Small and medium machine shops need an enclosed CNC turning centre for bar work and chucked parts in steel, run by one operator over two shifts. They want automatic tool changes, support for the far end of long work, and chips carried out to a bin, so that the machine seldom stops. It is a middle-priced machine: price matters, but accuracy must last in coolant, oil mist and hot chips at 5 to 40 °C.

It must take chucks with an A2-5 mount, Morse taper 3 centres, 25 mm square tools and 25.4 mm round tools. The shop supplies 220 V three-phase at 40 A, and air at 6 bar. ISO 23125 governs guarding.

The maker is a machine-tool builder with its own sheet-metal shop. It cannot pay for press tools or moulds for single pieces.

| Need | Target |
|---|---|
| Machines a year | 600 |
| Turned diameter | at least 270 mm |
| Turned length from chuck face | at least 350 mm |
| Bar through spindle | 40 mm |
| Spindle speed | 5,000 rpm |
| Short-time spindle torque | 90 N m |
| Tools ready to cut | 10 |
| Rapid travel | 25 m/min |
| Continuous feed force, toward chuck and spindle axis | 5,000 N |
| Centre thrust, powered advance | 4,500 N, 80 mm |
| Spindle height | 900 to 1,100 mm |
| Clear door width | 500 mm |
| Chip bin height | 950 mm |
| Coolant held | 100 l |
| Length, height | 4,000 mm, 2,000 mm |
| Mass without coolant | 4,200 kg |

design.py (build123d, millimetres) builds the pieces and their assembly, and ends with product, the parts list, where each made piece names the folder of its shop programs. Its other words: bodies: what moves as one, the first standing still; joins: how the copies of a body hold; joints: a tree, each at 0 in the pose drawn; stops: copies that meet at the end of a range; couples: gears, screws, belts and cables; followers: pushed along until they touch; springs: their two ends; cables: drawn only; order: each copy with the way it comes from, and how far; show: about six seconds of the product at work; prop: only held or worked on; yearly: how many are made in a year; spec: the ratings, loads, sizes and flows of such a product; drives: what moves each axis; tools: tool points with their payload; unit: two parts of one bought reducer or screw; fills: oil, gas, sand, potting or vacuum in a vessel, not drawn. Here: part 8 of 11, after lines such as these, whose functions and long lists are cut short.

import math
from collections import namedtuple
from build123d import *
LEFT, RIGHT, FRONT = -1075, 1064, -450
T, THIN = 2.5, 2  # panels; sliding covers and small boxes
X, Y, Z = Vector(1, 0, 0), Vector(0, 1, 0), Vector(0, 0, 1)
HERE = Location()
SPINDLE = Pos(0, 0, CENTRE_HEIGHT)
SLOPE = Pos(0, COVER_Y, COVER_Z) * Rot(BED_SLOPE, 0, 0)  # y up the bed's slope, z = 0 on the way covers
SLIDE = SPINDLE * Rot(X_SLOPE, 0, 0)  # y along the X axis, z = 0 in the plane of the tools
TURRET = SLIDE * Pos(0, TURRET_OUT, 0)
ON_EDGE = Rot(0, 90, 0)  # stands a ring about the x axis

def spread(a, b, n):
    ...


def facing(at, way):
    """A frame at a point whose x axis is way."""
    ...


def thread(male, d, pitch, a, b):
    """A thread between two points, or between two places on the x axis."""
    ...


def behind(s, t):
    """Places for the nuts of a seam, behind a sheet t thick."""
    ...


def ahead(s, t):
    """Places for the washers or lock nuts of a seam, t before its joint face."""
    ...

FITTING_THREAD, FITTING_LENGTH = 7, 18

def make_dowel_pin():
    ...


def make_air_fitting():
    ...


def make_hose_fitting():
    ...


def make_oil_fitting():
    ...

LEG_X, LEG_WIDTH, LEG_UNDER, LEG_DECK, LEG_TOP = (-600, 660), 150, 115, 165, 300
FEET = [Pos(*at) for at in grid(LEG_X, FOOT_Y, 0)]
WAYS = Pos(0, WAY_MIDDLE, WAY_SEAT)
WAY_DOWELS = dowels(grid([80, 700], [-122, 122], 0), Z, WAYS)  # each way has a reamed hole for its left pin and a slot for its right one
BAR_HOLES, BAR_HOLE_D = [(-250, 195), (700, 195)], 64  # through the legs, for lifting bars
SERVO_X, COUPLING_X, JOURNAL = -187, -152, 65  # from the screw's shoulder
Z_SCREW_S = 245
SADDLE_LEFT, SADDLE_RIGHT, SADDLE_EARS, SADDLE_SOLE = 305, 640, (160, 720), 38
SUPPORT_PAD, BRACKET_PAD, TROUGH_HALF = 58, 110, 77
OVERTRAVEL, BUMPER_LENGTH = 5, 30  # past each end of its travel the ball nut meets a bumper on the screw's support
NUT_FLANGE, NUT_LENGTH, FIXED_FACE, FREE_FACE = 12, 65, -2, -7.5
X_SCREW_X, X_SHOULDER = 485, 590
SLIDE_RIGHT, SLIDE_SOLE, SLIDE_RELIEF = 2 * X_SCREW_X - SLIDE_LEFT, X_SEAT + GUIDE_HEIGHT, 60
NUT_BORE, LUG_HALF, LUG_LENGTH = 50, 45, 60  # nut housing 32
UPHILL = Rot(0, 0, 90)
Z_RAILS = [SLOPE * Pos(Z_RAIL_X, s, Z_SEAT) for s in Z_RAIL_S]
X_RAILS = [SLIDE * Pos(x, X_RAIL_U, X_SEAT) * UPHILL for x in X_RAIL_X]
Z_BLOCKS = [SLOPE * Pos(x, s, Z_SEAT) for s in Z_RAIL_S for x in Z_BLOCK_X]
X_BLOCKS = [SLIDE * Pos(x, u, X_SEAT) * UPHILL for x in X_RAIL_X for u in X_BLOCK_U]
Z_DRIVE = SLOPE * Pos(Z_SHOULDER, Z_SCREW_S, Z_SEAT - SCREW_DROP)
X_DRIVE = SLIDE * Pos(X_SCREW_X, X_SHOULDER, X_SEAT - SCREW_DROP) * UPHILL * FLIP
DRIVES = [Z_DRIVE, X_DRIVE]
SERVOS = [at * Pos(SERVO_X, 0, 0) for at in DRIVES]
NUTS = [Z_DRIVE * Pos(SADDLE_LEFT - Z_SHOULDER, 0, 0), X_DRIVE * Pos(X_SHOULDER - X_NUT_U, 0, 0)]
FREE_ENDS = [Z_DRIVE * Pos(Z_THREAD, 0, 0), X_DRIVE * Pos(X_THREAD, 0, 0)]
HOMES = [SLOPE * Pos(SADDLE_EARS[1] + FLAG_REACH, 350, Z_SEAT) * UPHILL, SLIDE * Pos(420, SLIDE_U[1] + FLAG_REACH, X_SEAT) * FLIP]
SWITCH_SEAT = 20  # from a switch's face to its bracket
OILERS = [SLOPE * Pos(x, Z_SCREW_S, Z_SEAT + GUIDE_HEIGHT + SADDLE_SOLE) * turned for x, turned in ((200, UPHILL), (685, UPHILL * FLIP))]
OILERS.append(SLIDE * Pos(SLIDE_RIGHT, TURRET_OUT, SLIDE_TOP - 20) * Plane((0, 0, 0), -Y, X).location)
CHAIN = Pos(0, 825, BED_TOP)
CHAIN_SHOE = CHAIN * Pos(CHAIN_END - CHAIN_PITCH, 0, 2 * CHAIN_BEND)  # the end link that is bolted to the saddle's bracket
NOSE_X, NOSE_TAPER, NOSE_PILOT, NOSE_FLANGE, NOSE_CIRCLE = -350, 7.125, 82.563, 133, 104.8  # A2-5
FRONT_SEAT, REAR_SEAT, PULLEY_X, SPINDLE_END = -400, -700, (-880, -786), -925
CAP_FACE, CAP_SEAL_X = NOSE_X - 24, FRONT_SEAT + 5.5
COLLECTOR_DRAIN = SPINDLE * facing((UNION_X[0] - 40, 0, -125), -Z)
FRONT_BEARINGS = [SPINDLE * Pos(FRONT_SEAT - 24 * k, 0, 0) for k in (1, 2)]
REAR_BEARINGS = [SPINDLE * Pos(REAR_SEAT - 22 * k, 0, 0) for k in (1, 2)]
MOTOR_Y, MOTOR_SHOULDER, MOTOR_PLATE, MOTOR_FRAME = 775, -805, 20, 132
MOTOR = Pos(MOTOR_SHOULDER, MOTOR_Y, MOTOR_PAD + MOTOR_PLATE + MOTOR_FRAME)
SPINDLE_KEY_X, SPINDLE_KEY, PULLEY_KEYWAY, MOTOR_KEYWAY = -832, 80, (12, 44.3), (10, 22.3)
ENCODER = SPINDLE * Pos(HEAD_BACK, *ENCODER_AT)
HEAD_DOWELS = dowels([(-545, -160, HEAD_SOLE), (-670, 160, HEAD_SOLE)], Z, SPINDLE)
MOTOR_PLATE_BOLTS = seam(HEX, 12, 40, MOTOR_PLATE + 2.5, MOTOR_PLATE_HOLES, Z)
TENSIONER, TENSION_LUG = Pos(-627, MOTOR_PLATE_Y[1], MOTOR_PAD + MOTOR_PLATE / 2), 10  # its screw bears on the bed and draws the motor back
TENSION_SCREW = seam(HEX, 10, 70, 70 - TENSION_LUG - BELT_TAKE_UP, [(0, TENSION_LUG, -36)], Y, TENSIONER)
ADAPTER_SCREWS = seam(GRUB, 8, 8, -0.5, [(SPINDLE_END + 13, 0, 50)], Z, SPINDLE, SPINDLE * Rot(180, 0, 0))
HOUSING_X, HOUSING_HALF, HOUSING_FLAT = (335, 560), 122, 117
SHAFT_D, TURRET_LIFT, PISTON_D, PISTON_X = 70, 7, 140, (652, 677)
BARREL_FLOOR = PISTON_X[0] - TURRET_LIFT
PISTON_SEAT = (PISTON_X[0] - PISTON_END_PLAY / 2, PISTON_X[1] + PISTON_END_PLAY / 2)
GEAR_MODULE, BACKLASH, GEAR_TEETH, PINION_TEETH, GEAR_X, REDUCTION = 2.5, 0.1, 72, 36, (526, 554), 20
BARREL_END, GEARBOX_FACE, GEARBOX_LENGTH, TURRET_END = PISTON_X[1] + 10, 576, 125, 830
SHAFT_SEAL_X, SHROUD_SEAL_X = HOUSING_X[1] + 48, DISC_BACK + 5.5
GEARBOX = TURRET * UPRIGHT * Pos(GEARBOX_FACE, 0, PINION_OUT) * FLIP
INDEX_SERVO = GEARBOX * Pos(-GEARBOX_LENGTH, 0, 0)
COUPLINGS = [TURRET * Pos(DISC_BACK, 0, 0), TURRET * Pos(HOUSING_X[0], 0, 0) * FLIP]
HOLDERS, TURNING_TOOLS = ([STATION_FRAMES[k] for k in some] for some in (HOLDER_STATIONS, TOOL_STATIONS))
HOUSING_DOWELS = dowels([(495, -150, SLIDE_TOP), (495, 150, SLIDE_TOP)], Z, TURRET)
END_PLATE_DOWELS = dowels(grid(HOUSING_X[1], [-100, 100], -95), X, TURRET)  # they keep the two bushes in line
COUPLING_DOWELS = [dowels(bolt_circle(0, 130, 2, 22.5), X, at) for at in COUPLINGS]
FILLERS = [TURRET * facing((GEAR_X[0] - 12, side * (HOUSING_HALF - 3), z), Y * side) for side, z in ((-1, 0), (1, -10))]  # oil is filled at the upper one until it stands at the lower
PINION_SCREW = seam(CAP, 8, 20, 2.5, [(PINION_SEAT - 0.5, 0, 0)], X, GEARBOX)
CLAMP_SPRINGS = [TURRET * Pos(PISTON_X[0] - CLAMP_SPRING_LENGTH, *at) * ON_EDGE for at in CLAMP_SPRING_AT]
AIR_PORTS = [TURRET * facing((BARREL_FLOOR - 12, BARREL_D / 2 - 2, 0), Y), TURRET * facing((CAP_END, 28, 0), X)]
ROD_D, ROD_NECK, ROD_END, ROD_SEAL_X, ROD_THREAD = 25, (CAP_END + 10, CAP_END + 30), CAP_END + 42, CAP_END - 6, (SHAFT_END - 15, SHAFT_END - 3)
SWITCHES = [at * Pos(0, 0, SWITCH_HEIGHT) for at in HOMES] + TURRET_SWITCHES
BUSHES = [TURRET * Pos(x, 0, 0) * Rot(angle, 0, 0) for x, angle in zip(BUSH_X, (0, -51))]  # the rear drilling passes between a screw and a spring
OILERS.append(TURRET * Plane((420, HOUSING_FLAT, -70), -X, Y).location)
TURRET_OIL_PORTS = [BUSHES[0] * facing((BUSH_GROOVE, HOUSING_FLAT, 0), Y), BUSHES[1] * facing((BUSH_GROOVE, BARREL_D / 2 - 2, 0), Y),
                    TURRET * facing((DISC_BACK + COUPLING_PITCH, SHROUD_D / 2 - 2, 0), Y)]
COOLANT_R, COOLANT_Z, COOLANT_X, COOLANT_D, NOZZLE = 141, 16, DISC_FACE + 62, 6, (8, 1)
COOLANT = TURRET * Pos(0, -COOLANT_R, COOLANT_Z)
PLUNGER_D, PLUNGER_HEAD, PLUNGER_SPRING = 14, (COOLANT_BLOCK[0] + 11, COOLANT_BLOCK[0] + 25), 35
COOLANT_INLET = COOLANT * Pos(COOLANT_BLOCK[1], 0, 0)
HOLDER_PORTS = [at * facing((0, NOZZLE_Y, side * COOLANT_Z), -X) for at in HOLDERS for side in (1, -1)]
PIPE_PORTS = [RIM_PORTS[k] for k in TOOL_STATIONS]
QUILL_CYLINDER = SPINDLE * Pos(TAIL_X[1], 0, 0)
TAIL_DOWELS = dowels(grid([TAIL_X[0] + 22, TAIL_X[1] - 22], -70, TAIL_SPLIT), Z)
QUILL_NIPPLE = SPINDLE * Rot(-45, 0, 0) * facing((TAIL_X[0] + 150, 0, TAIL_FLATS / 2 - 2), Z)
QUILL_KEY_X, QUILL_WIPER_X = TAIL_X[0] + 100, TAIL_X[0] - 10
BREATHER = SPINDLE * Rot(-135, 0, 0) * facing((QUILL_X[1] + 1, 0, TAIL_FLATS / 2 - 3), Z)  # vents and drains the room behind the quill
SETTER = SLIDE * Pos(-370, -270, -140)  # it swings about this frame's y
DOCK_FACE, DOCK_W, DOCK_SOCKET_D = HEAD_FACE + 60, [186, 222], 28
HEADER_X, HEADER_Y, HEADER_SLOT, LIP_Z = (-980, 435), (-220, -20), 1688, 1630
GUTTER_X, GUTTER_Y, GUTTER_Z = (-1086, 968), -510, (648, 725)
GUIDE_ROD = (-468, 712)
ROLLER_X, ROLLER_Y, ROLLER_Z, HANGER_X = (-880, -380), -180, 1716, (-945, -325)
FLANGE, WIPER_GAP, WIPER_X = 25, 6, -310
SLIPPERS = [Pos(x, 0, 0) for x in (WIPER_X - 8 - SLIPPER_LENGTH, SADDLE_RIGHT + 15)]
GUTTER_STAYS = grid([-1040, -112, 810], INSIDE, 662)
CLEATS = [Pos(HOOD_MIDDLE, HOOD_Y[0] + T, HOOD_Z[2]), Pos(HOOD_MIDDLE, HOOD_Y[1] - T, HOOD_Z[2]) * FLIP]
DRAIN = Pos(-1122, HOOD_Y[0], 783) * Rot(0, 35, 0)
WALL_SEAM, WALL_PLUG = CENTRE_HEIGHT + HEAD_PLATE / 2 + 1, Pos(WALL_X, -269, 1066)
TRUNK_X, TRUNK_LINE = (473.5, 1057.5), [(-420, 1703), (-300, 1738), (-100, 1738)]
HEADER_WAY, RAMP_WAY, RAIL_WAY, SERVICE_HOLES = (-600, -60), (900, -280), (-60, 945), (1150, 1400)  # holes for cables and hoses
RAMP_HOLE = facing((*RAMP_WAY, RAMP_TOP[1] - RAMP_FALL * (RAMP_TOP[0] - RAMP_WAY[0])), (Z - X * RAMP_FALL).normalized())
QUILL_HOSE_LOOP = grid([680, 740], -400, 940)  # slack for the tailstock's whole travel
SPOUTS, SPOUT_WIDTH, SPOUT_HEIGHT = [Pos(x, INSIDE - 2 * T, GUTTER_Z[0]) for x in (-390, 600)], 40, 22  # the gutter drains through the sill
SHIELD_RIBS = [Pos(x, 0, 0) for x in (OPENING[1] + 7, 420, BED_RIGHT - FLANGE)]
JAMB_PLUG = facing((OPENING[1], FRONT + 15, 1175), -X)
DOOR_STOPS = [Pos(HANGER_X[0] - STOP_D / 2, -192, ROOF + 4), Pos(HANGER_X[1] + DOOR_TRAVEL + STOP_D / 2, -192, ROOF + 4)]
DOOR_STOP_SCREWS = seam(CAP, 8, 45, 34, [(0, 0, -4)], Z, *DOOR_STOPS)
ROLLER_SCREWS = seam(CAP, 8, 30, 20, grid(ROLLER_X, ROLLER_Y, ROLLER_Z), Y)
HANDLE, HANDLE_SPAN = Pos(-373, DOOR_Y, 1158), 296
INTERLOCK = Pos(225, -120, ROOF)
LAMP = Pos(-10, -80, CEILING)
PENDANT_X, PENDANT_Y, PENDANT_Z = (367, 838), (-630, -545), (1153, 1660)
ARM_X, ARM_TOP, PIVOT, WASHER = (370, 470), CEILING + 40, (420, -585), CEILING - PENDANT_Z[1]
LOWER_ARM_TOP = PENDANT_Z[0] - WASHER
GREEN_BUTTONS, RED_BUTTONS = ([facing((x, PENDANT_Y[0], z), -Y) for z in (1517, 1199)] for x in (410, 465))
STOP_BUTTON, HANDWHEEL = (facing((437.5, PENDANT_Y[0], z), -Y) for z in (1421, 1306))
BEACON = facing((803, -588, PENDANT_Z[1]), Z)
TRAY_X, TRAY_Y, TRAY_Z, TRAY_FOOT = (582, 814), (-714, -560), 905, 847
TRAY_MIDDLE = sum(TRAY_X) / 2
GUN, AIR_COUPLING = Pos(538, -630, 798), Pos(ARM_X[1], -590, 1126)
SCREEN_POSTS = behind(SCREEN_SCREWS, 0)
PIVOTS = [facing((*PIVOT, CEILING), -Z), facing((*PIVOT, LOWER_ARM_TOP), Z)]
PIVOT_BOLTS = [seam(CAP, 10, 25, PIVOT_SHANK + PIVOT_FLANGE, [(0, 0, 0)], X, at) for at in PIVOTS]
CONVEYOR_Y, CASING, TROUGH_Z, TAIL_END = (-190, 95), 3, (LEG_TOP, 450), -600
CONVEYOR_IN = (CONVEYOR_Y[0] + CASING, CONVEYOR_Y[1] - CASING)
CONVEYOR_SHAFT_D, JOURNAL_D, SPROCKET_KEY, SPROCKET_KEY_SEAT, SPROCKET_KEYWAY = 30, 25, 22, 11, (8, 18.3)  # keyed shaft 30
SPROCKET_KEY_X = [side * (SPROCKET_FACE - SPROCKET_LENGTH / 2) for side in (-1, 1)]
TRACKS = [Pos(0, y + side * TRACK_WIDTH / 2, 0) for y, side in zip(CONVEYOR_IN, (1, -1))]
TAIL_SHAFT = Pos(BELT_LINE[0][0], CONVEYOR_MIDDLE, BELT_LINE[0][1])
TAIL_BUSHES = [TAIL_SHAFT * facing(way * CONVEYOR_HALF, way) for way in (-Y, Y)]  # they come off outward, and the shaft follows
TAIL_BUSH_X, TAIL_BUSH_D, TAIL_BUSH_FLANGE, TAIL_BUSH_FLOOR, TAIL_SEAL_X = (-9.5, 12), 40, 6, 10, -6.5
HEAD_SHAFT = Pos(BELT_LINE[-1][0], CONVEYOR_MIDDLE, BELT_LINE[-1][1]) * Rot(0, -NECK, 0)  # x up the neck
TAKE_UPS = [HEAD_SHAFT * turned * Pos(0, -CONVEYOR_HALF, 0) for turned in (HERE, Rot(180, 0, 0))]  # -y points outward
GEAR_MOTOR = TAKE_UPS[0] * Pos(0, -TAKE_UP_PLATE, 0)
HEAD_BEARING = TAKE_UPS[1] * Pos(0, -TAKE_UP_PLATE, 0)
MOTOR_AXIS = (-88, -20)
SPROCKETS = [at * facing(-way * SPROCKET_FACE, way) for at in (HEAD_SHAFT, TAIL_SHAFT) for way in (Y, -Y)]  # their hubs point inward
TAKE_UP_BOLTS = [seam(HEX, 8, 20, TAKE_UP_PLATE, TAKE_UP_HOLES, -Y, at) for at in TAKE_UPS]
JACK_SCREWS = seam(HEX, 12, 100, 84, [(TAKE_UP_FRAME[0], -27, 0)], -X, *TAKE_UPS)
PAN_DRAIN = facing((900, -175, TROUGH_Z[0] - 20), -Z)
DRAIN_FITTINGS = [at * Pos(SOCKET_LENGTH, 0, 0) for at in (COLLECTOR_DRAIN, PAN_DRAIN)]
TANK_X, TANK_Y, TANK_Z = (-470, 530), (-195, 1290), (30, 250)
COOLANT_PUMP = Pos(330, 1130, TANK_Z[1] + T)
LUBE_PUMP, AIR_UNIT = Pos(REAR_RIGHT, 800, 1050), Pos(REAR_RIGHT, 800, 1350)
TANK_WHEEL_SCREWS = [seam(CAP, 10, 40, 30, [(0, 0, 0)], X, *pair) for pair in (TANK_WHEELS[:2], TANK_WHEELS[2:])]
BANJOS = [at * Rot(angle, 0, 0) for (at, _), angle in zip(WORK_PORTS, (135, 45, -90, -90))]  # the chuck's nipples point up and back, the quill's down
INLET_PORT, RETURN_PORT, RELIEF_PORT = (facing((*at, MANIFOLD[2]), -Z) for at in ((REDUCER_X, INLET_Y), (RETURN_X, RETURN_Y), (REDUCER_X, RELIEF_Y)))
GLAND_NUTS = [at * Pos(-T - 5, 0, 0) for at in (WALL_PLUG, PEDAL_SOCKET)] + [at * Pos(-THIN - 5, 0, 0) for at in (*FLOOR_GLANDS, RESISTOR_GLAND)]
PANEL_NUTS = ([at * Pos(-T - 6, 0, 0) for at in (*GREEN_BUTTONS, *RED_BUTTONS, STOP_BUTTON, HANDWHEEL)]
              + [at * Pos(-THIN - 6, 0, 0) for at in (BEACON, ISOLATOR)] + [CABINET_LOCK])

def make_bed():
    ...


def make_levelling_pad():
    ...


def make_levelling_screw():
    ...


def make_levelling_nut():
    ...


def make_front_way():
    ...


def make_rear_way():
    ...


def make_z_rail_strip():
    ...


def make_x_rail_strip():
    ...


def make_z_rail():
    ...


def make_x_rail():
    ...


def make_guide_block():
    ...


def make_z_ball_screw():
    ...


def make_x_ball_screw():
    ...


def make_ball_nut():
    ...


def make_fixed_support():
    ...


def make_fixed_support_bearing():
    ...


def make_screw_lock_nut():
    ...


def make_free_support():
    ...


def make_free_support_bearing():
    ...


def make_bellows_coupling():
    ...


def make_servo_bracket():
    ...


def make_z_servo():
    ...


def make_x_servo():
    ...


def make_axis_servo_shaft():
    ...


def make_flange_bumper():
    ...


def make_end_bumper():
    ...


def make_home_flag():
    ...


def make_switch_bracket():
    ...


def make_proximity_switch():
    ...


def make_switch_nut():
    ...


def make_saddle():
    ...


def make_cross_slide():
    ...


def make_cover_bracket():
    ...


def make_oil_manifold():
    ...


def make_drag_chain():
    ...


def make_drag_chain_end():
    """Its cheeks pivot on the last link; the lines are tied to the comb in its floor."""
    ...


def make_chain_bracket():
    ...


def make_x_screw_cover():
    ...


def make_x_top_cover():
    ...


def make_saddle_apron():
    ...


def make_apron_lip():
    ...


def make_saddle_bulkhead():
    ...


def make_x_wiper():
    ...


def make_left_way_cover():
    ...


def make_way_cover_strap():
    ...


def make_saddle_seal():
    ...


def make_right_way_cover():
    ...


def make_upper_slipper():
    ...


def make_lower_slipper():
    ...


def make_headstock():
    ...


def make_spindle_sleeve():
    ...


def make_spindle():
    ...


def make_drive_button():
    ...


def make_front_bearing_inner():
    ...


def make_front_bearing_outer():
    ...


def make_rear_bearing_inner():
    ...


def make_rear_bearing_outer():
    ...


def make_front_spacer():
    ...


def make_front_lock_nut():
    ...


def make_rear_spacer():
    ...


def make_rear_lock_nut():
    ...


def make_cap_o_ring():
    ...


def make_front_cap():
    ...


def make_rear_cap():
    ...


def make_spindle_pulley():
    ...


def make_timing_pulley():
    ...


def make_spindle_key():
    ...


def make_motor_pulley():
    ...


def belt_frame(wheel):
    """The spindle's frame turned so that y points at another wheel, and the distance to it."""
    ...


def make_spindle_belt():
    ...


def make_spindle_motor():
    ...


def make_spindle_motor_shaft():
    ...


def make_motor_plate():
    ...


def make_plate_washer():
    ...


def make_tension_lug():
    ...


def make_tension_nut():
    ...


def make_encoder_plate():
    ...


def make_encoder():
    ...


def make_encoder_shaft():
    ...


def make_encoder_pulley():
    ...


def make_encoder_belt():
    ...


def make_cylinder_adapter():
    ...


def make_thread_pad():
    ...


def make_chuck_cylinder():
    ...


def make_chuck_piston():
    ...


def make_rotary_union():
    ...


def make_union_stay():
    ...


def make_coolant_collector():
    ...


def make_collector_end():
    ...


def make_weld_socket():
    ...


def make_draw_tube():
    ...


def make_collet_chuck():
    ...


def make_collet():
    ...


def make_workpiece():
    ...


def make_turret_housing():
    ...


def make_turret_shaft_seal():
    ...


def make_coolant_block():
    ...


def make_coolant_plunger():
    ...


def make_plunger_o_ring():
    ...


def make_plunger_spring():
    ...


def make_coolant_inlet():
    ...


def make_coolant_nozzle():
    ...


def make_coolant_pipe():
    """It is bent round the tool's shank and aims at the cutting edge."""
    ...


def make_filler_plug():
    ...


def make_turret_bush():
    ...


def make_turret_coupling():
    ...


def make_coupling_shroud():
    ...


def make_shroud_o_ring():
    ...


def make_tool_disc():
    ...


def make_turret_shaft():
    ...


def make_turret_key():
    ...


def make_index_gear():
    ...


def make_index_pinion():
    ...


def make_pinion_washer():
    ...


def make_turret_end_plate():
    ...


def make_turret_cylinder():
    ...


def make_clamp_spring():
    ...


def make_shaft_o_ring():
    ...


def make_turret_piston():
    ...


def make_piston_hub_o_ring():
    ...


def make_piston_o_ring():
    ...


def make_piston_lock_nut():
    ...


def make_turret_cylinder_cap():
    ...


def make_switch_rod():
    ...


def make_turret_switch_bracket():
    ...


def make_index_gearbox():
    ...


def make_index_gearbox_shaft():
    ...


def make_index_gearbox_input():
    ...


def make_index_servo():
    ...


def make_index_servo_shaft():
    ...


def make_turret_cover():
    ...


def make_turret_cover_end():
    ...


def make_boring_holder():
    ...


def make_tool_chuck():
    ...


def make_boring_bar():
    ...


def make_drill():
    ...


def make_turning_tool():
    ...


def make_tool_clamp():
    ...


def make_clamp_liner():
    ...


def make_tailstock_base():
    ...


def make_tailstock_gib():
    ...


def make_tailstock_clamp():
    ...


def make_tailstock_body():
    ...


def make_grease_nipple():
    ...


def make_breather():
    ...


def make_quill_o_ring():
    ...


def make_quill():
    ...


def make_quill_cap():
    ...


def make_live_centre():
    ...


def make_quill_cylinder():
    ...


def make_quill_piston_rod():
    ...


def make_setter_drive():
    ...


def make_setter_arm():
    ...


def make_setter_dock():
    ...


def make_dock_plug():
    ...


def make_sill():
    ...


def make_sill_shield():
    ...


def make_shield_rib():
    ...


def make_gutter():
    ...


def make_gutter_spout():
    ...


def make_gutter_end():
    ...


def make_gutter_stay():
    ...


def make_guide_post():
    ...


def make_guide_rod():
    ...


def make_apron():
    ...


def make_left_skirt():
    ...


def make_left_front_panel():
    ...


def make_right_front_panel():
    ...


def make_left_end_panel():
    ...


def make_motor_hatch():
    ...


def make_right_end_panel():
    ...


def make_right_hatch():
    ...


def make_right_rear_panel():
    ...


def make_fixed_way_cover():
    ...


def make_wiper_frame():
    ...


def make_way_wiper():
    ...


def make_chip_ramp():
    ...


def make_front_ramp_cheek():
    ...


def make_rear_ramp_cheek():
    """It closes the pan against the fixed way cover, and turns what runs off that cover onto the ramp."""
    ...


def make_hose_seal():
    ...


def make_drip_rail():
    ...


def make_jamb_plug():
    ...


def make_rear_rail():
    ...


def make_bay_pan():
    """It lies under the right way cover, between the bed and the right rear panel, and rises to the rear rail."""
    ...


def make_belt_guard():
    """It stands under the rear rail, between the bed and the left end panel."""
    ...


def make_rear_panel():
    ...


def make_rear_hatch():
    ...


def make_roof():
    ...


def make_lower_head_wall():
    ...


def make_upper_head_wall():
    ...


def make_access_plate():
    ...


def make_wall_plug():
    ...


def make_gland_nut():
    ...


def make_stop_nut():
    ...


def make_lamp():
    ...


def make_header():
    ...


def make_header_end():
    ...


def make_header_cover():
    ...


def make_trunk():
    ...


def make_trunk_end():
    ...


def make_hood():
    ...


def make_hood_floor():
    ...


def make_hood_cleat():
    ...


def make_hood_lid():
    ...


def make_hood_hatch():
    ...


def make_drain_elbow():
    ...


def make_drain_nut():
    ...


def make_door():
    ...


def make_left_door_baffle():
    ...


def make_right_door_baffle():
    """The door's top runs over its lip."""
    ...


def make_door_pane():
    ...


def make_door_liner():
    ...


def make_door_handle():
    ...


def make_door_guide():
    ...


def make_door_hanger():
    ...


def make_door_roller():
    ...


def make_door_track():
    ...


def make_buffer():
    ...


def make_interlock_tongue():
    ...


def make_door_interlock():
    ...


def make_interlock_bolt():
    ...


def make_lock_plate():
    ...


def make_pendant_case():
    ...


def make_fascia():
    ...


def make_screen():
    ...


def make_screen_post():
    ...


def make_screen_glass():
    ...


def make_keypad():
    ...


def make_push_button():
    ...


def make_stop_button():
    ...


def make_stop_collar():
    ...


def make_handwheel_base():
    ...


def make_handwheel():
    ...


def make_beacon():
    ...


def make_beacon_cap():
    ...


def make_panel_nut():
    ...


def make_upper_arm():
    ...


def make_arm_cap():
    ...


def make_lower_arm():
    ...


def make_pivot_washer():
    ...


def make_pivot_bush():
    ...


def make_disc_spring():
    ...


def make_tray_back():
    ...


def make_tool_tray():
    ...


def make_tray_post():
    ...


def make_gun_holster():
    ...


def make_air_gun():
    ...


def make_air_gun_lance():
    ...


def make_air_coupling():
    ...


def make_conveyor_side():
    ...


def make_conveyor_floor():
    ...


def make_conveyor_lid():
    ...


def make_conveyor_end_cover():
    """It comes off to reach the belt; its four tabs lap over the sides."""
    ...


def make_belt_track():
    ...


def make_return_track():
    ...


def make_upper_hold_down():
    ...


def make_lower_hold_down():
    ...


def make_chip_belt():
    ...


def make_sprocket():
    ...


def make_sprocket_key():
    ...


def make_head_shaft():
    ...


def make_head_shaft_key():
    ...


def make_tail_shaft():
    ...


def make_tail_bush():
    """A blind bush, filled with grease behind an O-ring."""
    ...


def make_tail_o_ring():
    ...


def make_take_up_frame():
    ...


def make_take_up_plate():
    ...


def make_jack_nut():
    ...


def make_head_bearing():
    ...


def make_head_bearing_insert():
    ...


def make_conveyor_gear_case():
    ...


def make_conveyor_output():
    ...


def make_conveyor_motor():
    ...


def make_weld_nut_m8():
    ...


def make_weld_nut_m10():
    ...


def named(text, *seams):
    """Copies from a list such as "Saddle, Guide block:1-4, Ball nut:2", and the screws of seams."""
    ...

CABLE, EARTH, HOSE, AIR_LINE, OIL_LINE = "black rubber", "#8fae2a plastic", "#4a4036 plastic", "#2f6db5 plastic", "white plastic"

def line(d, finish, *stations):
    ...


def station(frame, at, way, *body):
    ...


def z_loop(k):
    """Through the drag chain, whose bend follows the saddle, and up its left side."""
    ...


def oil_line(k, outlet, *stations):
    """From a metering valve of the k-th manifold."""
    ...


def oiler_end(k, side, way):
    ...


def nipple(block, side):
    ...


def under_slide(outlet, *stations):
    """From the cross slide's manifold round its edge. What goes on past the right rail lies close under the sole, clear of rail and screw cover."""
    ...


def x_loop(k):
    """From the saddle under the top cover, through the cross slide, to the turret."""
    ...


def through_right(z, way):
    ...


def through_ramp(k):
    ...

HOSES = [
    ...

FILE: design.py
    line(14, OIL_LINE, station(DRAIN_FITTINGS[1], (FITTING_LENGTH, 0, 0), X), *[((LEG_X[1] + dx, *BAR_HOLES[0]), -X) for dx in (85, -85)],
         ((460, TANK_Y[0], TANK_Z[1] + 9), Y), ((460, TANK_Y[0] + 60, TANK_Z[1] - 20), Y - Z * 2)),
    *[line(12, CABLE, station(at, (7, 30, 0), Y), ((-870 + 60 * k, -415, 365 - 10 * k), X - Y - Z),
           ((-740, -425, 345 - 14 * k), X), ((760, -425, 345 - 14 * k), X),
           ((935, RAMP_WAY[1] + 9 - 18 * k, 520), Z), *through_ramp(k), (QUILL_HOSE_LOOP[k], Y + Z * 3 - X * 2),
           station(QUILL_CYLINDER, (30 + 100 * k, -31, 0), Y, "tailstock")) for k, at in enumerate(BANJOS[2:])],
    *[line(6, AIR_LINE, station(AIR_UNIT, (25 + 12 * k, -60, 25), -Y), *through_right(SERVICE_HOLES[1] - 2 - 7 * k, -1), ((850, 985, 1330 - 10 * k), -X),
           ((0, 985, 1330 - 10 * k), -X), ((-170 + 15 * k, 900, 1120), -Z), *x_loop(2 + k), *ends)
      for k, ends in enumerate(([station(TURRET, (BARREL_FLOOR - 12, 114, -35), Z, "cross slide"), station(AIR_PORTS[0], (FITTING_LENGTH, 0, 0), -X, "cross slide")],
                                [station(TURRET, (BARREL_END + 40, 80, -70), X, "cross slide"), station(AIR_PORTS[1], (FITTING_LENGTH, 0, 0), -X, "cross slide")]))],
    line(12, CABLE, station(COOLANT_PUMP, (0, -70, 35), -Y), ((100, 950, 450), Z - X), ((*RAIL_WAY, 760), Z), ((*RAIL_WAY, 850), Z), *x_loop(4),
         *[station(TURRET, at, way, "cross slide") for at, way in (((603, 20, -130), -Y), ((603, -100, -130), -Y), ((560, -COOLANT_R, -55), Z - X * 2))],
         station(COOLANT_INLET, (26, 0, 0), -X, "cross slide")),
]

# The pump feeds the four manifolds in turn; they meter oil to the eight guide blocks, the two ball nuts, and the turret's bushes and coupling.
PAST_RAIL, PAST_COVER = ((X_SCREW_X + side * TROUGH_HALF, 0, 3, -X) for side in (1, -1))
WAY_OIL_LINES = [
    line(4, OIL_LINE, station(LUBE_PUMP, (30, -85, 80), -Y), *through_right(SERVICE_HOLES[0] - 6, -1), ((850, 985, 1305), -X), ((0, 985, 1305), -X),
         ((-130, 870, 1120), -Z), *z_loop(7)[:-1], station(SLOPE, (200, 560, -14), -Y, "saddle"), oiler_end(0, 1, -1)),
    line(4, OIL_LINE, oiler_end(0, -1, -1), *[station(SLOPE, at, way, "saddle") for at, way in (
        ((165, 130, -12), -X), ((148, 125, -40), -Z), ((170, 125, -70), X), ((710, 125, -70), X), ((732, 125, -40), Z), ((715, 130, -12), -X))], oiler_end(1, 1, -1)),
    line(4, OIL_LINE, oiler_end(1, -1, -1), station(SLOPE, (685, 560, -14), Y, "saddle"), ((520, 760, 1190), Z - X, "saddle"), *x_loop(5)[-4:],
         station(TURRET, (SLIDE_RIGHT + 6, 95, -140), -Z, "cross slide"), oiler_end(2, -1, 1)),
    *[oil_line(k % 2, outlet, nipple(Z_BLOCKS[k], 2 * (k % 2) - 1)) for k, outlet in enumerate((0, 4, 4, 0))],
    oil_line(0, 2, station(SLOPE, (148, Z_SCREW_S, -30), -Z), station(NUTS[0], (-135, 0, 40), X), station(NUTS[0], (-6, 0, 31), X - Z)),
    under_slide(0, nipple(X_BLOCKS[3], -1)),
    under_slide(1, PAST_RAIL, (535, 35, 2, Y), (535, 78, 2, Y), (535, 98, 25, -Z), station(NUTS[1], (NUT_LENGTH - 10, NUT_BORE / 2, 0), -Y)),
    under_slide(2, PAST_RAIL, PAST_COVER, nipple(X_BLOCKS[1], -1)),
    under_slide(3, PAST_RAIL, PAST_COVER, nipple(X_BLOCKS[0], 1)),
    under_slide(4, nipple(X_BLOCKS[2], 1)),
    line(4, OIL_LINE, oiler_end(2, 1, 1), *[station(TURRET, at, way, "cross slide") for at, way in (
        ((660, -75, -155), Z), ((665, -50, -140), Y), ((665, 110, -140), Y), ((620, 135, -138), -X), ((572, 135, -108), Z - X), ((530, 130, -75), -X))], oiler_end(3, -1, 1)),
    *[oil_line(3, outlet, *[station(TURRET, *at) for at in between], station(port, (FITTING_LENGTH, 0, 0), -X)) for port, outlet, between in zip(TURRET_OIL_PORTS, (3, 0, 4), (
        [((390, 150, -8), Z - X)],
        [((480, 128, -32), X), ((560, 142, -70), X - Z), ((580, 132, -120), -Y - Z), ((588, 100, -120), Z - Y * 2)],
        [((345, 152, -20), Z - X * 2)]))],
]


# ---- Bought units
GUIDE = "linear guide size 30 with flange blocks, end seals and oil nipples"
COVER_STRIP = "clip-on cover strip for a guide rail of size 30"
BALL_SCREW = "ground ball screw 32 x 10 with a preloaded flange nut"
DRAG_CHAIN = "drag chain 25 x 103 inside, R 100, travel 406, with two end links and strain relief"
FIXED_SUPPORT = "fixed support unit BK25 with a preloaded pair of 60 degree ball-screw thrust bearings 760205"
FREE_SUPPORT = "floating support unit BF25"
Z_SERVO = "servo motor 130, 220 V 3 kW, 14.3 N m, 3000 rpm, with absolute encoder"
X_SERVO = Z_SERVO + " and a 24 V holding brake"
BEARING_7018, BEARING_7016 = "angular-contact bearing 7018 P4, 90 x 140 x 24", "angular-contact bearing 7016 P4, 80 x 125 x 22"
SPINDLE_MOTOR = "vector motor 132M B3, 220 V, 7.5 kW, 11.2 kW peak, 6000 rpm, wound for a base speed of 1050: 68 N m, 102 N m peak"
SHAFT_ENCODER = "shaft encoder 58, 5 V, 2048 lines"
CHUCK_CYLINDER = "open-centre rotary hydraulic cylinder, bore 46, piston 125, with check valves"
PLANETARY, TURRET_SERVO = "planetary gearbox 90, 20:1, with a clamp hub 19", "servo motor 80, 220 V 750 W, 2.4 N m, with multi-turn absolute encoder"
TAIL_CYLINDER = "hydraulic cylinder 50 / 22, stroke 95, front flange"
TOOL_SETTER = "tool-setting arm with a 24 V worm gear motor and touch probe"
DISPLAY, PULSE_GENERATOR = "LCD display 15 inch, 24 V 15 W", "handwheel pulse generator 5 V, 100 detents"
EMERGENCY_STOP, SIGNAL_LAMP = "emergency stop button M22, 2 NC, with yellow collar", "LED beacon 50, 24 V 2 W"
BLOW_GUN, FOOT_SWITCH = "blow gun with a 150 lance", "guarded foot switch 24 V, spring return"
FLANGE_BEARING = "flange bearing unit UCFL205"
CONVEYOR_DRIVE = "hypoid gear motor 220 V 0.2 kW, 200:1, hollow shaft 25"
WELD_HINGE, CAM_LOCK = "weld-on hinge 90", "quarter-turn cam lock M22, square 8"
GUARD_LOCK = "guard-locking safety switch, 2 NC, holds 1300 N, locked by spring and released by a 24 V solenoid actuator"
PANEL_THREAD = thread(True, 22, 1.5, -14, 0)


def made(folder, material, finish, **more):
    return {"folder": folder, "material": material, "finish": finish, **more}


def bought(name, material, finish, grams, threads=None):
    return {"bought": name, "material": material, "finish": finish, "grams": grams, **({"threads": threads} if threads else {})}


def copies(piece, places):
    return [place * piece for place in places]


def joined(how, *pairs):
    return [[copy, *named(base), how] for base, others in pairs for copy in named(others)]


def joint(name, kind, on, moves, at, axis, span=None, **more):
    return {"name": name, "type": kind, "on": on, "moves": moves, "at": list(at), "axis": list(axis), **({"range": list(span)} if span else {}), **more}


def stop(name, at, between):
    return {"joint": name, "at": at, "between": between}


def drive(name, by, rated, peak, speed, brake=False):
    return {"joint": name, "by": named(by), "rated": rated, "peak": peak, "speed": speed, "brake": brake}


if __name__ == "__main__":
    assembly = Compound(children=[
        HERE * make_bed(),  # Bed-1
        *copies(make_levelling_pad(), [at * Rot(0, -90, 0) for at in FEET]),  # Levelling pad
        *copies(make_levelling_screw(), [at * Pos(0, 0, 30) * Rot(0, -90, 0) for at in FEET]),  # Levelling screw
        *copies(make_levelling_nut(), [at * Pos(0, 0, LEG_DECK) for at in FEET]),  # Levelling nut
        WAYS * make_front_way(),  # Front way-1
        WAYS * make_rear_way(),  # Rear way-1
        *copies(make_z_rail(), Z_RAILS),  # Z rail
        *copies(make_x_rail(), X_RAILS),  # X rail
        *copies(make_z_rail_strip(), Z_RAILS),  # Z rail strip
        *copies(make_x_rail_strip(), X_RAILS),  # X rail strip
        *copies(make_guide_block(), Z_BLOCKS + X_BLOCKS),  # Guide block
        Z_DRIVE * make_z_ball_screw(),  # Z ball screw-1
        X_DRIVE * make_x_ball_screw(),  # X ball screw-1
        *copies(make_ball_nut(), NUTS),  # Ball nut
        *copies(make_fixed_support(), DRIVES),  # Fixed support
        *copies(make_fixed_support_bearing(), DRIVES),  # Fixed support bearing
        *copies(make_screw_lock_nut(), [at * Pos(-62, 0, 0) for at in DRIVES]),  # Screw lock nut
        *copies(make_free_support(), FREE_ENDS),  # Free support
        *copies(make_free_support_bearing(), FREE_ENDS),  # Free support bearing
        *copies(make_bellows_coupling(), [at * Pos(COUPLING_X, 0, 0) for at in DRIVES]),  # Bellows coupling
        *copies(make_servo_bracket(), SERVOS),  # Servo bracket
        SERVOS[0] * make_z_servo(),  # Z servo-1
        SERVOS[1] * make_x_servo(),  # X servo-1
        SERVOS[0] * make_axis_servo_shaft(),  # Z servo shaft-1
        SERVOS[1] * make_axis_servo_shaft(),  # X servo shaft-1
        *copies(make_flange_bumper(), [at * Pos(FIXED_FACE, 0, 0) for at in DRIVES]),  # Flange bumper
        *copies(make_end_bumper(), [at * Pos(FREE_FACE - BUMPER_LENGTH, 0, 0) for at in FREE_ENDS]),  # End bumper
        *copies(make_home_flag(), HOMES),  # Home flag
        *copies(make_switch_bracket(), HOMES),  # Switch bracket
        *copies(make_proximity_switch(), SWITCHES),  # Proximity switch
        *copies(make_switch_nut(), [at * Pos(SWITCH_SEAT + 3, 0, 0) * ON_EDGE for at in SWITCHES]),  # Switch nut
        HERE * make_saddle(),  # Saddle-1
        SLIDE * make_cross_slide(),  # Cross slide-1
        SLIDE * make_cover_bracket(),  # Cover bracket-1
        *copies(make_oil_manifold(), OILERS),  # Oil manifold
        CHAIN * make_drag_chain(),  # Drag chain-1
        CHAIN_SHOE * make_drag_chain_end(),  # Drag chain end-1
        HERE * make_chain_bracket(),  # Chain bracket-1
        SLIDE * make_x_screw_cover(),  # X screw cover-1
        SLIDE * make_x_top_cover(),  # X top cover-1
        HERE * make_saddle_apron(),  # Saddle apron-1
        HERE * make_apron_lip(),  # Apron lip-1
        HERE * make_saddle_bulkhead(),  # Saddle bulkhead-1
        HERE * make_x_wiper(),  # X wiper-1
        HERE * make_left_way_cover(),  # Left way cover-1
        HERE * make_way_cover_strap(),  # Way cover strap-1
        SLOPE * make_saddle_seal(),  # Saddle seal-1
        HERE * make_right_way_cover(),  # Right way cover-1
        *copies(make_upper_slipper(), SLIPPERS),  # Upper slipper
        *copies(make_lower_slipper(), SLIPPERS),  # Lower slipper
        SPINDLE * make_headstock(),  # Headstock-1
        *copies(make_dowel_pin(), [at for pins in (HEAD_DOWELS, HOUSING_DOWELS, *COUPLING_DOWELS, TAIL_DOWELS, END_PLATE_DOWELS, WAY_DOWELS) for at in pins.places]),  # Dowel pin
        SPINDLE * make_spindle_sleeve(),  # Spindle sleeve-1
        SPINDLE * make_spindle(),  # Spindle-1
        SPINDLE * Pos(NOSE_X - 5, 0, NOSE_CIRCLE / 2) * make_drive_button(),  # Drive button-1
        *copies(make_front_bearing_inner(), FRONT_BEARINGS),  # Front bearing inner
        *copies(make_front_bearing_outer(), FRONT_BEARINGS),  # Front bearing outer
        *copies(make_rear_bearing_inner(), REAR_BEARINGS),  # Rear bearing inner
        *copies(make_rear_bearing_outer(), REAR_BEARINGS),  # Rear bearing outer
        SPINDLE * Pos(FRONT_SEAT - 58, 0, 0) * make_front_spacer(),  # Front spacer-1
        SPINDLE * Pos(FRONT_SEAT - 78, 0, 0) * make_front_lock_nut(),  # Front lock nut-1
        SPINDLE * Pos(PULLEY_X[1], 0, 0) * make_rear_spacer(),  # Rear spacer-1
        SPINDLE * Pos(PULLEY_X[0] - 18, 0, 0) * make_rear_lock_nut(),  # Rear lock nut-1
        SPINDLE * make_front_cap(),  # Front cap-1
        *copies(make_cap_o_ring(), [SPINDLE * Pos(CAP_SEAL_X, 0, 0) * ON_EDGE, TURRET * Pos(BARREL_END - 4.5, 0, 0) * ON_EDGE]),  # Cap O-ring
        SPINDLE * make_rear_cap(),  # Rear cap-1
        SPINDLE * make_spindle_pulley(),  # Spindle pulley-1
        SPINDLE * make_timing_pulley(),  # Timing pulley-1
        SPINDLE * Pos(SPINDLE_KEY_X, 0, 36) * make_spindle_key(),  # Spindle key-1
        MOTOR * make_motor_pulley(),  # Motor pulley-1
        belt_frame(MOTOR)[0] * make_spindle_belt(),  # Spindle belt-1
        MOTOR * make_spindle_motor(),  # Spindle motor-1
        MOTOR * make_spindle_motor_shaft(),  # Spindle motor shaft-1
        HERE * make_motor_plate(),  # Motor plate-1
        *copies(make_plate_washer(), ahead(MOTOR_PLATE_BOLTS, MOTOR_PLATE)),  # Plate washer
        TENSIONER * make_tension_lug(),  # Tension lug-1
        ahead(TENSION_SCREW, 0)[0] * make_tension_nut(),  # Tension nut-1
        ENCODER * make_encoder_plate(),  # Encoder plate-1
        ENCODER * make_encoder(),  # Encoder-1
        ENCODER * make_encoder_shaft(),  # Encoder shaft-1
        ENCODER * make_encoder_pulley(),  # Encoder pulley-1
        belt_frame(ENCODER)[0] * make_encoder_belt(),  # Encoder belt-1
        SPINDLE * make_cylinder_adapter(),  # Cylinder adapter-1
        *copies(make_thread_pad(), behind(ADAPTER_SCREWS, ADAPTER_SCREWS.length - ADAPTER_SCREWS.grip)),  # Thread pad
        SPINDLE * make_chuck_cylinder(),  # Chuck cylinder-1
        SPINDLE * make_chuck_piston(),  # Chuck piston-1
        SPINDLE * make_rotary_union(),  # Rotary union-1
        HERE * make_union_stay(),  # Union stay-1
        SPINDLE * make_coolant_collector(),  # Coolant collector-1
        SPINDLE * make_collector_end(),  # Collector end-1
        *copies(make_weld_socket(), [COLLECTOR_DRAIN, PAN_DRAIN]),  # Weld socket
        *copies(make_hose_fitting(), [*DRAIN_FITTINGS, INLET_PORT, RETURN_PORT, RELIEF_PORT]),  # Hose fitting
        SPINDLE * make_draw_tube(),  # Draw tube-1
        SPINDLE * make_collet_chuck(),  # Collet chuck-1
        SPINDLE * make_collet(),  # Collet-1
        SPINDLE * make_workpiece(),  # Workpiece-1
        TURRET * make_turret_housing(),  # Turret housing-1
        *copies(make_filler_plug(), FILLERS),  # Filler plug

        *copies(make_oil_fitting(), TURRET_OIL_PORTS),  # Oil fitting
        TURRET * Pos(HOUSING_X[0] + 0.5, 0, 0) * make_turret_shaft_seal(),  # Turret shaft seal-1
        COOLANT * make_coolant_block(),  # Coolant block-1
        COOLANT * make_coolant_plunger(),  # Coolant plunger-1
        COOLANT * Pos(sum(PLUNGER_HEAD) / 2, 0, 0) * ON_EDGE * make_plunger_o_ring(),  # Plunger O-ring-1
        COOLANT * Pos(PLUNGER_HEAD[1], 0, 0) * ON_EDGE * make_plunger_spring(),  # Plunger spring-1
        COOLANT_INLET * make_coolant_inlet(),  # Coolant inlet-1
        *copies(make_coolant_nozzle(), HOLDER_PORTS),  # Coolant nozzle
        *copies(make_coolant_pipe(), PIPE_PORTS),  # Coolant pipe
        *copies(make_turret_bush(), BUSHES),  # Turret bush
        *copies(make_turret_coupling(), COUPLINGS),  # Turret coupling
        TURRET * make_coupling_shroud(),  # Coupling shroud-1
        TURRET * Pos(SHROUD_SEAL_X, 0, 0) * ON_EDGE * make_shroud_o_ring(),  # Shroud O-ring-1
        TURRET * make_tool_disc(),  # Tool disc-1
        TURRET * make_turret_shaft(),  # Turret shaft-1
        TURRET * Pos(GEAR_X[0] + 2, 0, 27.5) * make_turret_key(),  # Turret key-1
        TURRET * make_index_gear(),  # Index gear-1
        GEARBOX * make_index_pinion(),  # Index pinion-1
        *copies(make_pinion_washer(), ahead(PINION_SCREW, 0.5)),  # Pinion washer
        TURRET * make_turret_end_plate(),  # Turret end plate-1
        TURRET * make_turret_cylinder(),  # Turret cylinder-1
        *copies(make_clamp_spring(), CLAMP_SPRINGS),  # Clamp spring
        TURRET * Pos(SHAFT_SEAL_X, 0, 0) * ON_EDGE * make_shaft_o_ring(),  # Shaft O-ring-1
        TURRET * make_turret_piston(),  # Turret piston-1
        TURRET * Pos(sum(PISTON_X) / 2, 0, 0) * ON_EDGE * make_piston_o_ring(),  # Piston O-ring-1
        TURRET * Pos(sum(PISTON_X) / 2, 0, 0) * ON_EDGE * make_piston_hub_o_ring(),  # Piston hub O-ring-1
        *copies(make_air_fitting(), AIR_PORTS),  # Air fitting
        TURRET * Pos(PISTON_SEAT[1], 0, 0) * make_piston_lock_nut(),  # Piston lock nut-1
        TURRET * make_turret_cylinder_cap(),  # Turret cylinder cap-1
        TURRET * make_switch_rod(),  # Switch rod-1
        TURRET * make_turret_switch_bracket(),  # Turret switch bracket-1
        GEARBOX * make_index_gearbox(),  # Index gearbox-1
        GEARBOX * make_index_gearbox_shaft(),  # Index gearbox shaft-1
        GEARBOX * make_index_gearbox_input(),  # Index gearbox input-1
        INDEX_SERVO * make_index_servo(),  # Index servo-1
        INDEX_SERVO * make_index_servo_shaft(),  # Index servo shaft-1
        TURRET * make_turret_cover(),  # Turret cover-1
        TURRET * make_turret_cover_end(),  # Turret cover end-1
        *copies(make_boring_holder(), HOLDERS),  # Boring holder
        HOLDERS[0] * make_tool_chuck(),  # Tool chuck-1
        HOLDERS[1] * make_boring_bar(),  # Boring bar-1
        HOLDERS[2] * make_drill(),  # Drill-1
        *copies(make_turning_tool(), TURNING_TOOLS),  # Turning tool
        *copies(make_tool_clamp(), TURNING_TOOLS),  # Tool clamp
        *copies(make_clamp_liner(), TURNING_TOOLS),  # Clamp liner
        HERE * make_tailstock_base(),  # Tailstock base-1
        HERE * make_tailstock_gib(),  # Tailstock gib-1
        WAYS * make_tailstock_clamp(),  # Tailstock clamp-1
        SPINDLE * make_tailstock_body(),  # Tailstock body-1
        SPINDLE * make_quill(),  # Quill-1
        SPINDLE * make_quill_cap(),  # Quill cap-1
        SPINDLE * Pos(QUILL_WIPER_X, 0, 0) * ON_EDGE * make_quill_o_ring(),  # Quill O-ring-1
        QUILL_NIPPLE * make_grease_nipple(),  # Grease nipple-1
        BREATHER * make_breather(),  # Breather-1
        SPINDLE * make_live_centre(),  # Live centre-1
        QUILL_CYLINDER * make_quill_cylinder(),  # Quill cylinder-1
        QUILL_CYLINDER * make_quill_piston_rod(),  # Quill piston rod-1
        SETTER * make_setter_drive(),  # Setter drive-1
        SETTER * make_setter_arm(),  # Setter arm-1
        SLIDE * make_setter_dock(),  # Setter dock-1
        SLIDE * Pos(DOCK_FACE, 0, DOCK_W[1]) * make_dock_plug(),  # Dock plug-1
        HERE * make_sill(),  # Sill-1
        HERE * make_sill_shield(),  # Sill shield-1
        *copies(make_shield_rib(), SHIELD_RIBS),  # Shield rib
        HERE * make_gutter(),  # Gutter-1
        *copies(make_gutter_spout(), SPOUTS),  # Gutter spout
        *copies(make_gutter_end(), [Pos(x, 0, 0) for x in (GUTTER_X[0] - T, GUTTER_X[1])]),  # Gutter end
        *copies(make_gutter_stay(), [facing((x, FRONT, z), -Y) for x, _, z in GUTTER_STAYS]),  # Gutter stay
        *copies(make_guide_post(), [facing((x, GUIDE_ROD[0], GUTTER_Z[0] + T), Z) for x in spread(-980, 280, 5)]),  # Guide post
        Pos(-1000, *GUIDE_ROD) * make_guide_rod(),  # Guide rod-1
        HERE * make_apron(),  # Apron-1
        HERE * make_left_skirt(),  # Left skirt-1
        HERE * make_left_front_panel(),  # Left front panel-1
        HERE * make_right_front_panel(),  # Right front panel-1
        HERE * make_left_end_panel(),  # Left end panel-1
        HERE * make_motor_hatch(),  # Motor hatch-1
        HERE * make_right_end_panel(),  # Right end panel-1
        HERE * make_right_hatch(),  # Right hatch-1
        HERE * make_right_rear_panel(),  # Right rear panel-1
        HERE * make_fixed_way_cover(),  # Fixed way cover-1
        HERE * make_wiper_frame(),  # Wiper frame-1
        *copies(make_way_wiper(), [Pos(x, 0, 0) for x in (WIPER_X - 20, SADDLE_RIGHT + 20)]),  # Way wiper
        HERE * make_chip_ramp(),  # Chip ramp-1
        HERE * make_front_ramp_cheek(),  # Front ramp cheek-1
        HERE * make_rear_ramp_cheek(),  # Rear ramp cheek-1
        RAMP_HOLE * make_hose_seal(),  # Hose seal-1
        HERE * make_drip_rail(),  # Drip rail-1
        JAMB_PLUG * make_jamb_plug(),  # Jamb plug-1
        HERE * make_rear_rail(),  # Rear rail-1
        HERE * make_bay_pan(),  # Bay pan-1
        HERE * make_belt_guard(),  # Belt guard-1
        HERE * make_rear_panel(),  # Rear panel-1
        HERE * make_rear_hatch(),  # Rear hatch-1
        HERE * make_roof(),  # Roof-1
        HERE * make_lower_head_wall(),  # Lower head wall-1
        HERE * make_upper_head_wall(),  # Upper head wall-1
        HERE * make_access_plate(),  # Access plate-1
        WALL_PLUG * make_wall_plug(),  # Wall plug-1
        *copies(make_gland_nut(), GLAND_NUTS),  # Gland nut
        LAMP * make_lamp(),  # Lamp-1
        HERE * make_header(),  # Header-1
        *copies(make_header_end(), [Pos(x, 0, 0) for x in (HEADER_X[0] - T, HEADER_X[1])]),  # Header end
        HERE * make_header_cover(),  # Header cover-1
        HERE * make_trunk(),  # Trunk-1
        *copies(make_trunk_end(), [Pos(x, 0, 0) for x in (TRUNK_X[0] - T, TRUNK_X[1])]),  # Trunk end
        HERE * make_hood(),  # Hood-1
        HERE * make_hood_floor(),  # Hood floor-1
        *copies(make_hood_cleat(), CLEATS),  # Hood cleat
        HERE * make_hood_lid(),  # Hood lid-1
        HERE * make_hood_hatch(),  # Hood hatch-1
        DRAIN * make_drain_elbow(),  # Drain elbow-1
        DRAIN * UPHILL * Pos(T, 0, 0) * make_drain_nut(),  # Drain nut-1
        HERE * make_door(),  # Door-1
        HERE * make_left_door_baffle(),  # Left door baffle-1
        HERE * make_right_door_baffle(),  # Right door baffle-1
        HERE * make_door_pane(),  # Door pane-1
        HERE * make_door_liner(),  # Door liner-1
        HANDLE * make_door_handle(),  # Door handle-1
        HERE * make_door_guide(),  # Door guide-1
        HERE * make_door_hanger(),  # Door hanger-1
        *copies(make_door_roller(), [facing((x, ROLLER_Y, ROLLER_Z), Y) for x in ROLLER_X]),  # Door roller
        HERE * make_door_track(),  # Door track-1
        *copies(make_buffer(), DOOR_STOPS),  # Buffer
        HERE * make_interlock_tongue(),  # Interlock tongue-1
        INTERLOCK * make_door_interlock(),  # Door interlock-1
        INTERLOCK * make_interlock_bolt(),  # Interlock bolt-1
        HERE * make_lock_plate(),  # Lock plate-1
        HERE * make_pendant_case(),  # Pendant case-1
        HERE * make_fascia(),  # Fascia-1
        HERE * make_screen(),  # Screen-1
        *copies(make_screen_post(), SCREEN_POSTS),  # Screen post
        HERE * make_screen_glass(),  # Screen glass-1
        HERE * make_keypad(),  # Keypad-1
        *copies(make_push_button(), GREEN_BUTTONS),  # Green button
        *copies(make_push_button(), RED_BUTTONS),  # Red button
        STOP_BUTTON * make_stop_button(),  # Stop button-1
        STOP_BUTTON * make_stop_collar(),  # Stop collar-1
        HANDWHEEL * make_handwheel_base(),  # Handwheel base-1
        HANDWHEEL * make_handwheel(),  # Handwheel-1
        BEACON * make_beacon(),  # Beacon-1
        BEACON * Pos(52, 0, 0) * make_beacon_cap(),  # Beacon cap-1
        *copies(make_panel_nut(), PANEL_NUTS),  # Panel nut
        HERE * make_upper_arm(),  # Upper arm-1
        HERE * make_arm_cap(),  # Arm cap-1
        HERE * make_lower_arm(),  # Lower arm-1
        *copies(make_pivot_washer(), [facing((*PIVOT, z), Z) for z in (LOWER_ARM_TOP, PENDANT_Z[1])]),  # Pivot washer
        *copies(make_pivot_bush(), PIVOTS),  # Pivot bush
        *copies(make_disc_spring(), [at * Pos(WASHER + THIN, 0, 0) for at in PIVOTS]),  # Disc spring
        *copies(make_weld_nut_m10(), [at for seams, t in ((PIVOT_BOLTS, 4), (TANK_WHEEL_SCREWS, T)) for s in seams for at in behind(s, t)]),  # Weld nut M10
        *copies(make_weld_nut_m8(), [at for bolts in TAKE_UP_BOLTS for at in behind(bolts, CASING)] + behind(ROLLER_SCREWS, 4)),  # Weld nut M8
        behind(DOOR_STOP_SCREWS, T)[0] * make_stop_nut(),  # Stop nut-1
        HERE * make_tool_tray(),  # Tool tray-1
        HERE * make_tray_back(),  # Tray back-1
        facing((TRAY_MIDDLE, -594, TRAY_Z + THIN), Z) * make_tray_post(),  # Tray post-1
        HERE * make_gun_holster(),  # Gun holster-1
        GUN * make_air_gun(),  # Air gun-1
        GUN * make_air_gun_lance(),  # Air gun lance-1
        AIR_COUPLING * make_air_coupling(),  # Air coupling-1
        *copies(make_conveyor_side(), [Pos(0, y - CONVEYOR_Y[0], 0) for y in (CONVEYOR_Y[0], CONVEYOR_IN[1])]),  # Conveyor side
        HERE * make_conveyor_floor(),  # Conveyor floor-1
        HERE * make_conveyor_lid(),  # Conveyor lid-1
        HERE * make_conveyor_end_cover(),  # Conveyor end cover-1
        *copies(make_belt_track(), TRACKS),  # Belt track
        *copies(make_return_track(), TRACKS),  # Return track
        *copies(make_upper_hold_down(), TRACKS),  # Upper hold-down
        *copies(make_lower_hold_down(), TRACKS),  # Lower hold-down
        HERE * make_chip_belt(),  # Chip belt-1
        *copies(make_sprocket(), SPROCKETS),  # Sprocket
        *copies(make_sprocket_key(), [at * UPHILL * Pos(x, 0, SPROCKET_KEY_SEAT) for at in (HEAD_SHAFT, TAIL_SHAFT) for x in SPROCKET_KEY_X]),  # Sprocket key
        HEAD_SHAFT * UPHILL * make_head_shaft(),  # Head shaft-1
        GEAR_MOTOR * UPHILL * Pos(-92, 0, 8.5) * make_head_shaft_key(),  # Head shaft key-1
        TAIL_SHAFT * UPHILL * make_tail_shaft(),  # Tail shaft-1
        *copies(make_tail_bush(), TAIL_BUSHES),  # Tail bush
        *copies(make_tail_o_ring(), [at * Pos(TAIL_SEAL_X, 0, 0) * ON_EDGE for at in TAIL_BUSHES] + [TURRET * Pos(ROD_SEAL_X, 0, 0) * ON_EDGE]),  # Tail O-ring
        *copies(make_take_up_frame(), TAKE_UPS),  # Take-up frame
        *copies(make_take_up_plate(), TAKE_UPS),  # Take-up plate
        *copies(make_jack_nut(), ahead(JACK_SCREWS, 0)),  # Jack nut
        HEAD_BEARING * make_head_bearing(),  # Head bearing-1
        HEAD_BEARING * UPHILL * make_head_bearing_insert(),  # Head bearing insert-1
        GEAR_MOTOR * make_conveyor_gear_case(),  # Conveyor gear case-1
        GEAR_MOTOR * UPHILL * make_conveyor_output(),  # Conveyor output-1
        GEAR_MOTOR * Pos(0, *MOTOR_AXIS) * make_conveyor_motor(),  # Conveyor motor-1
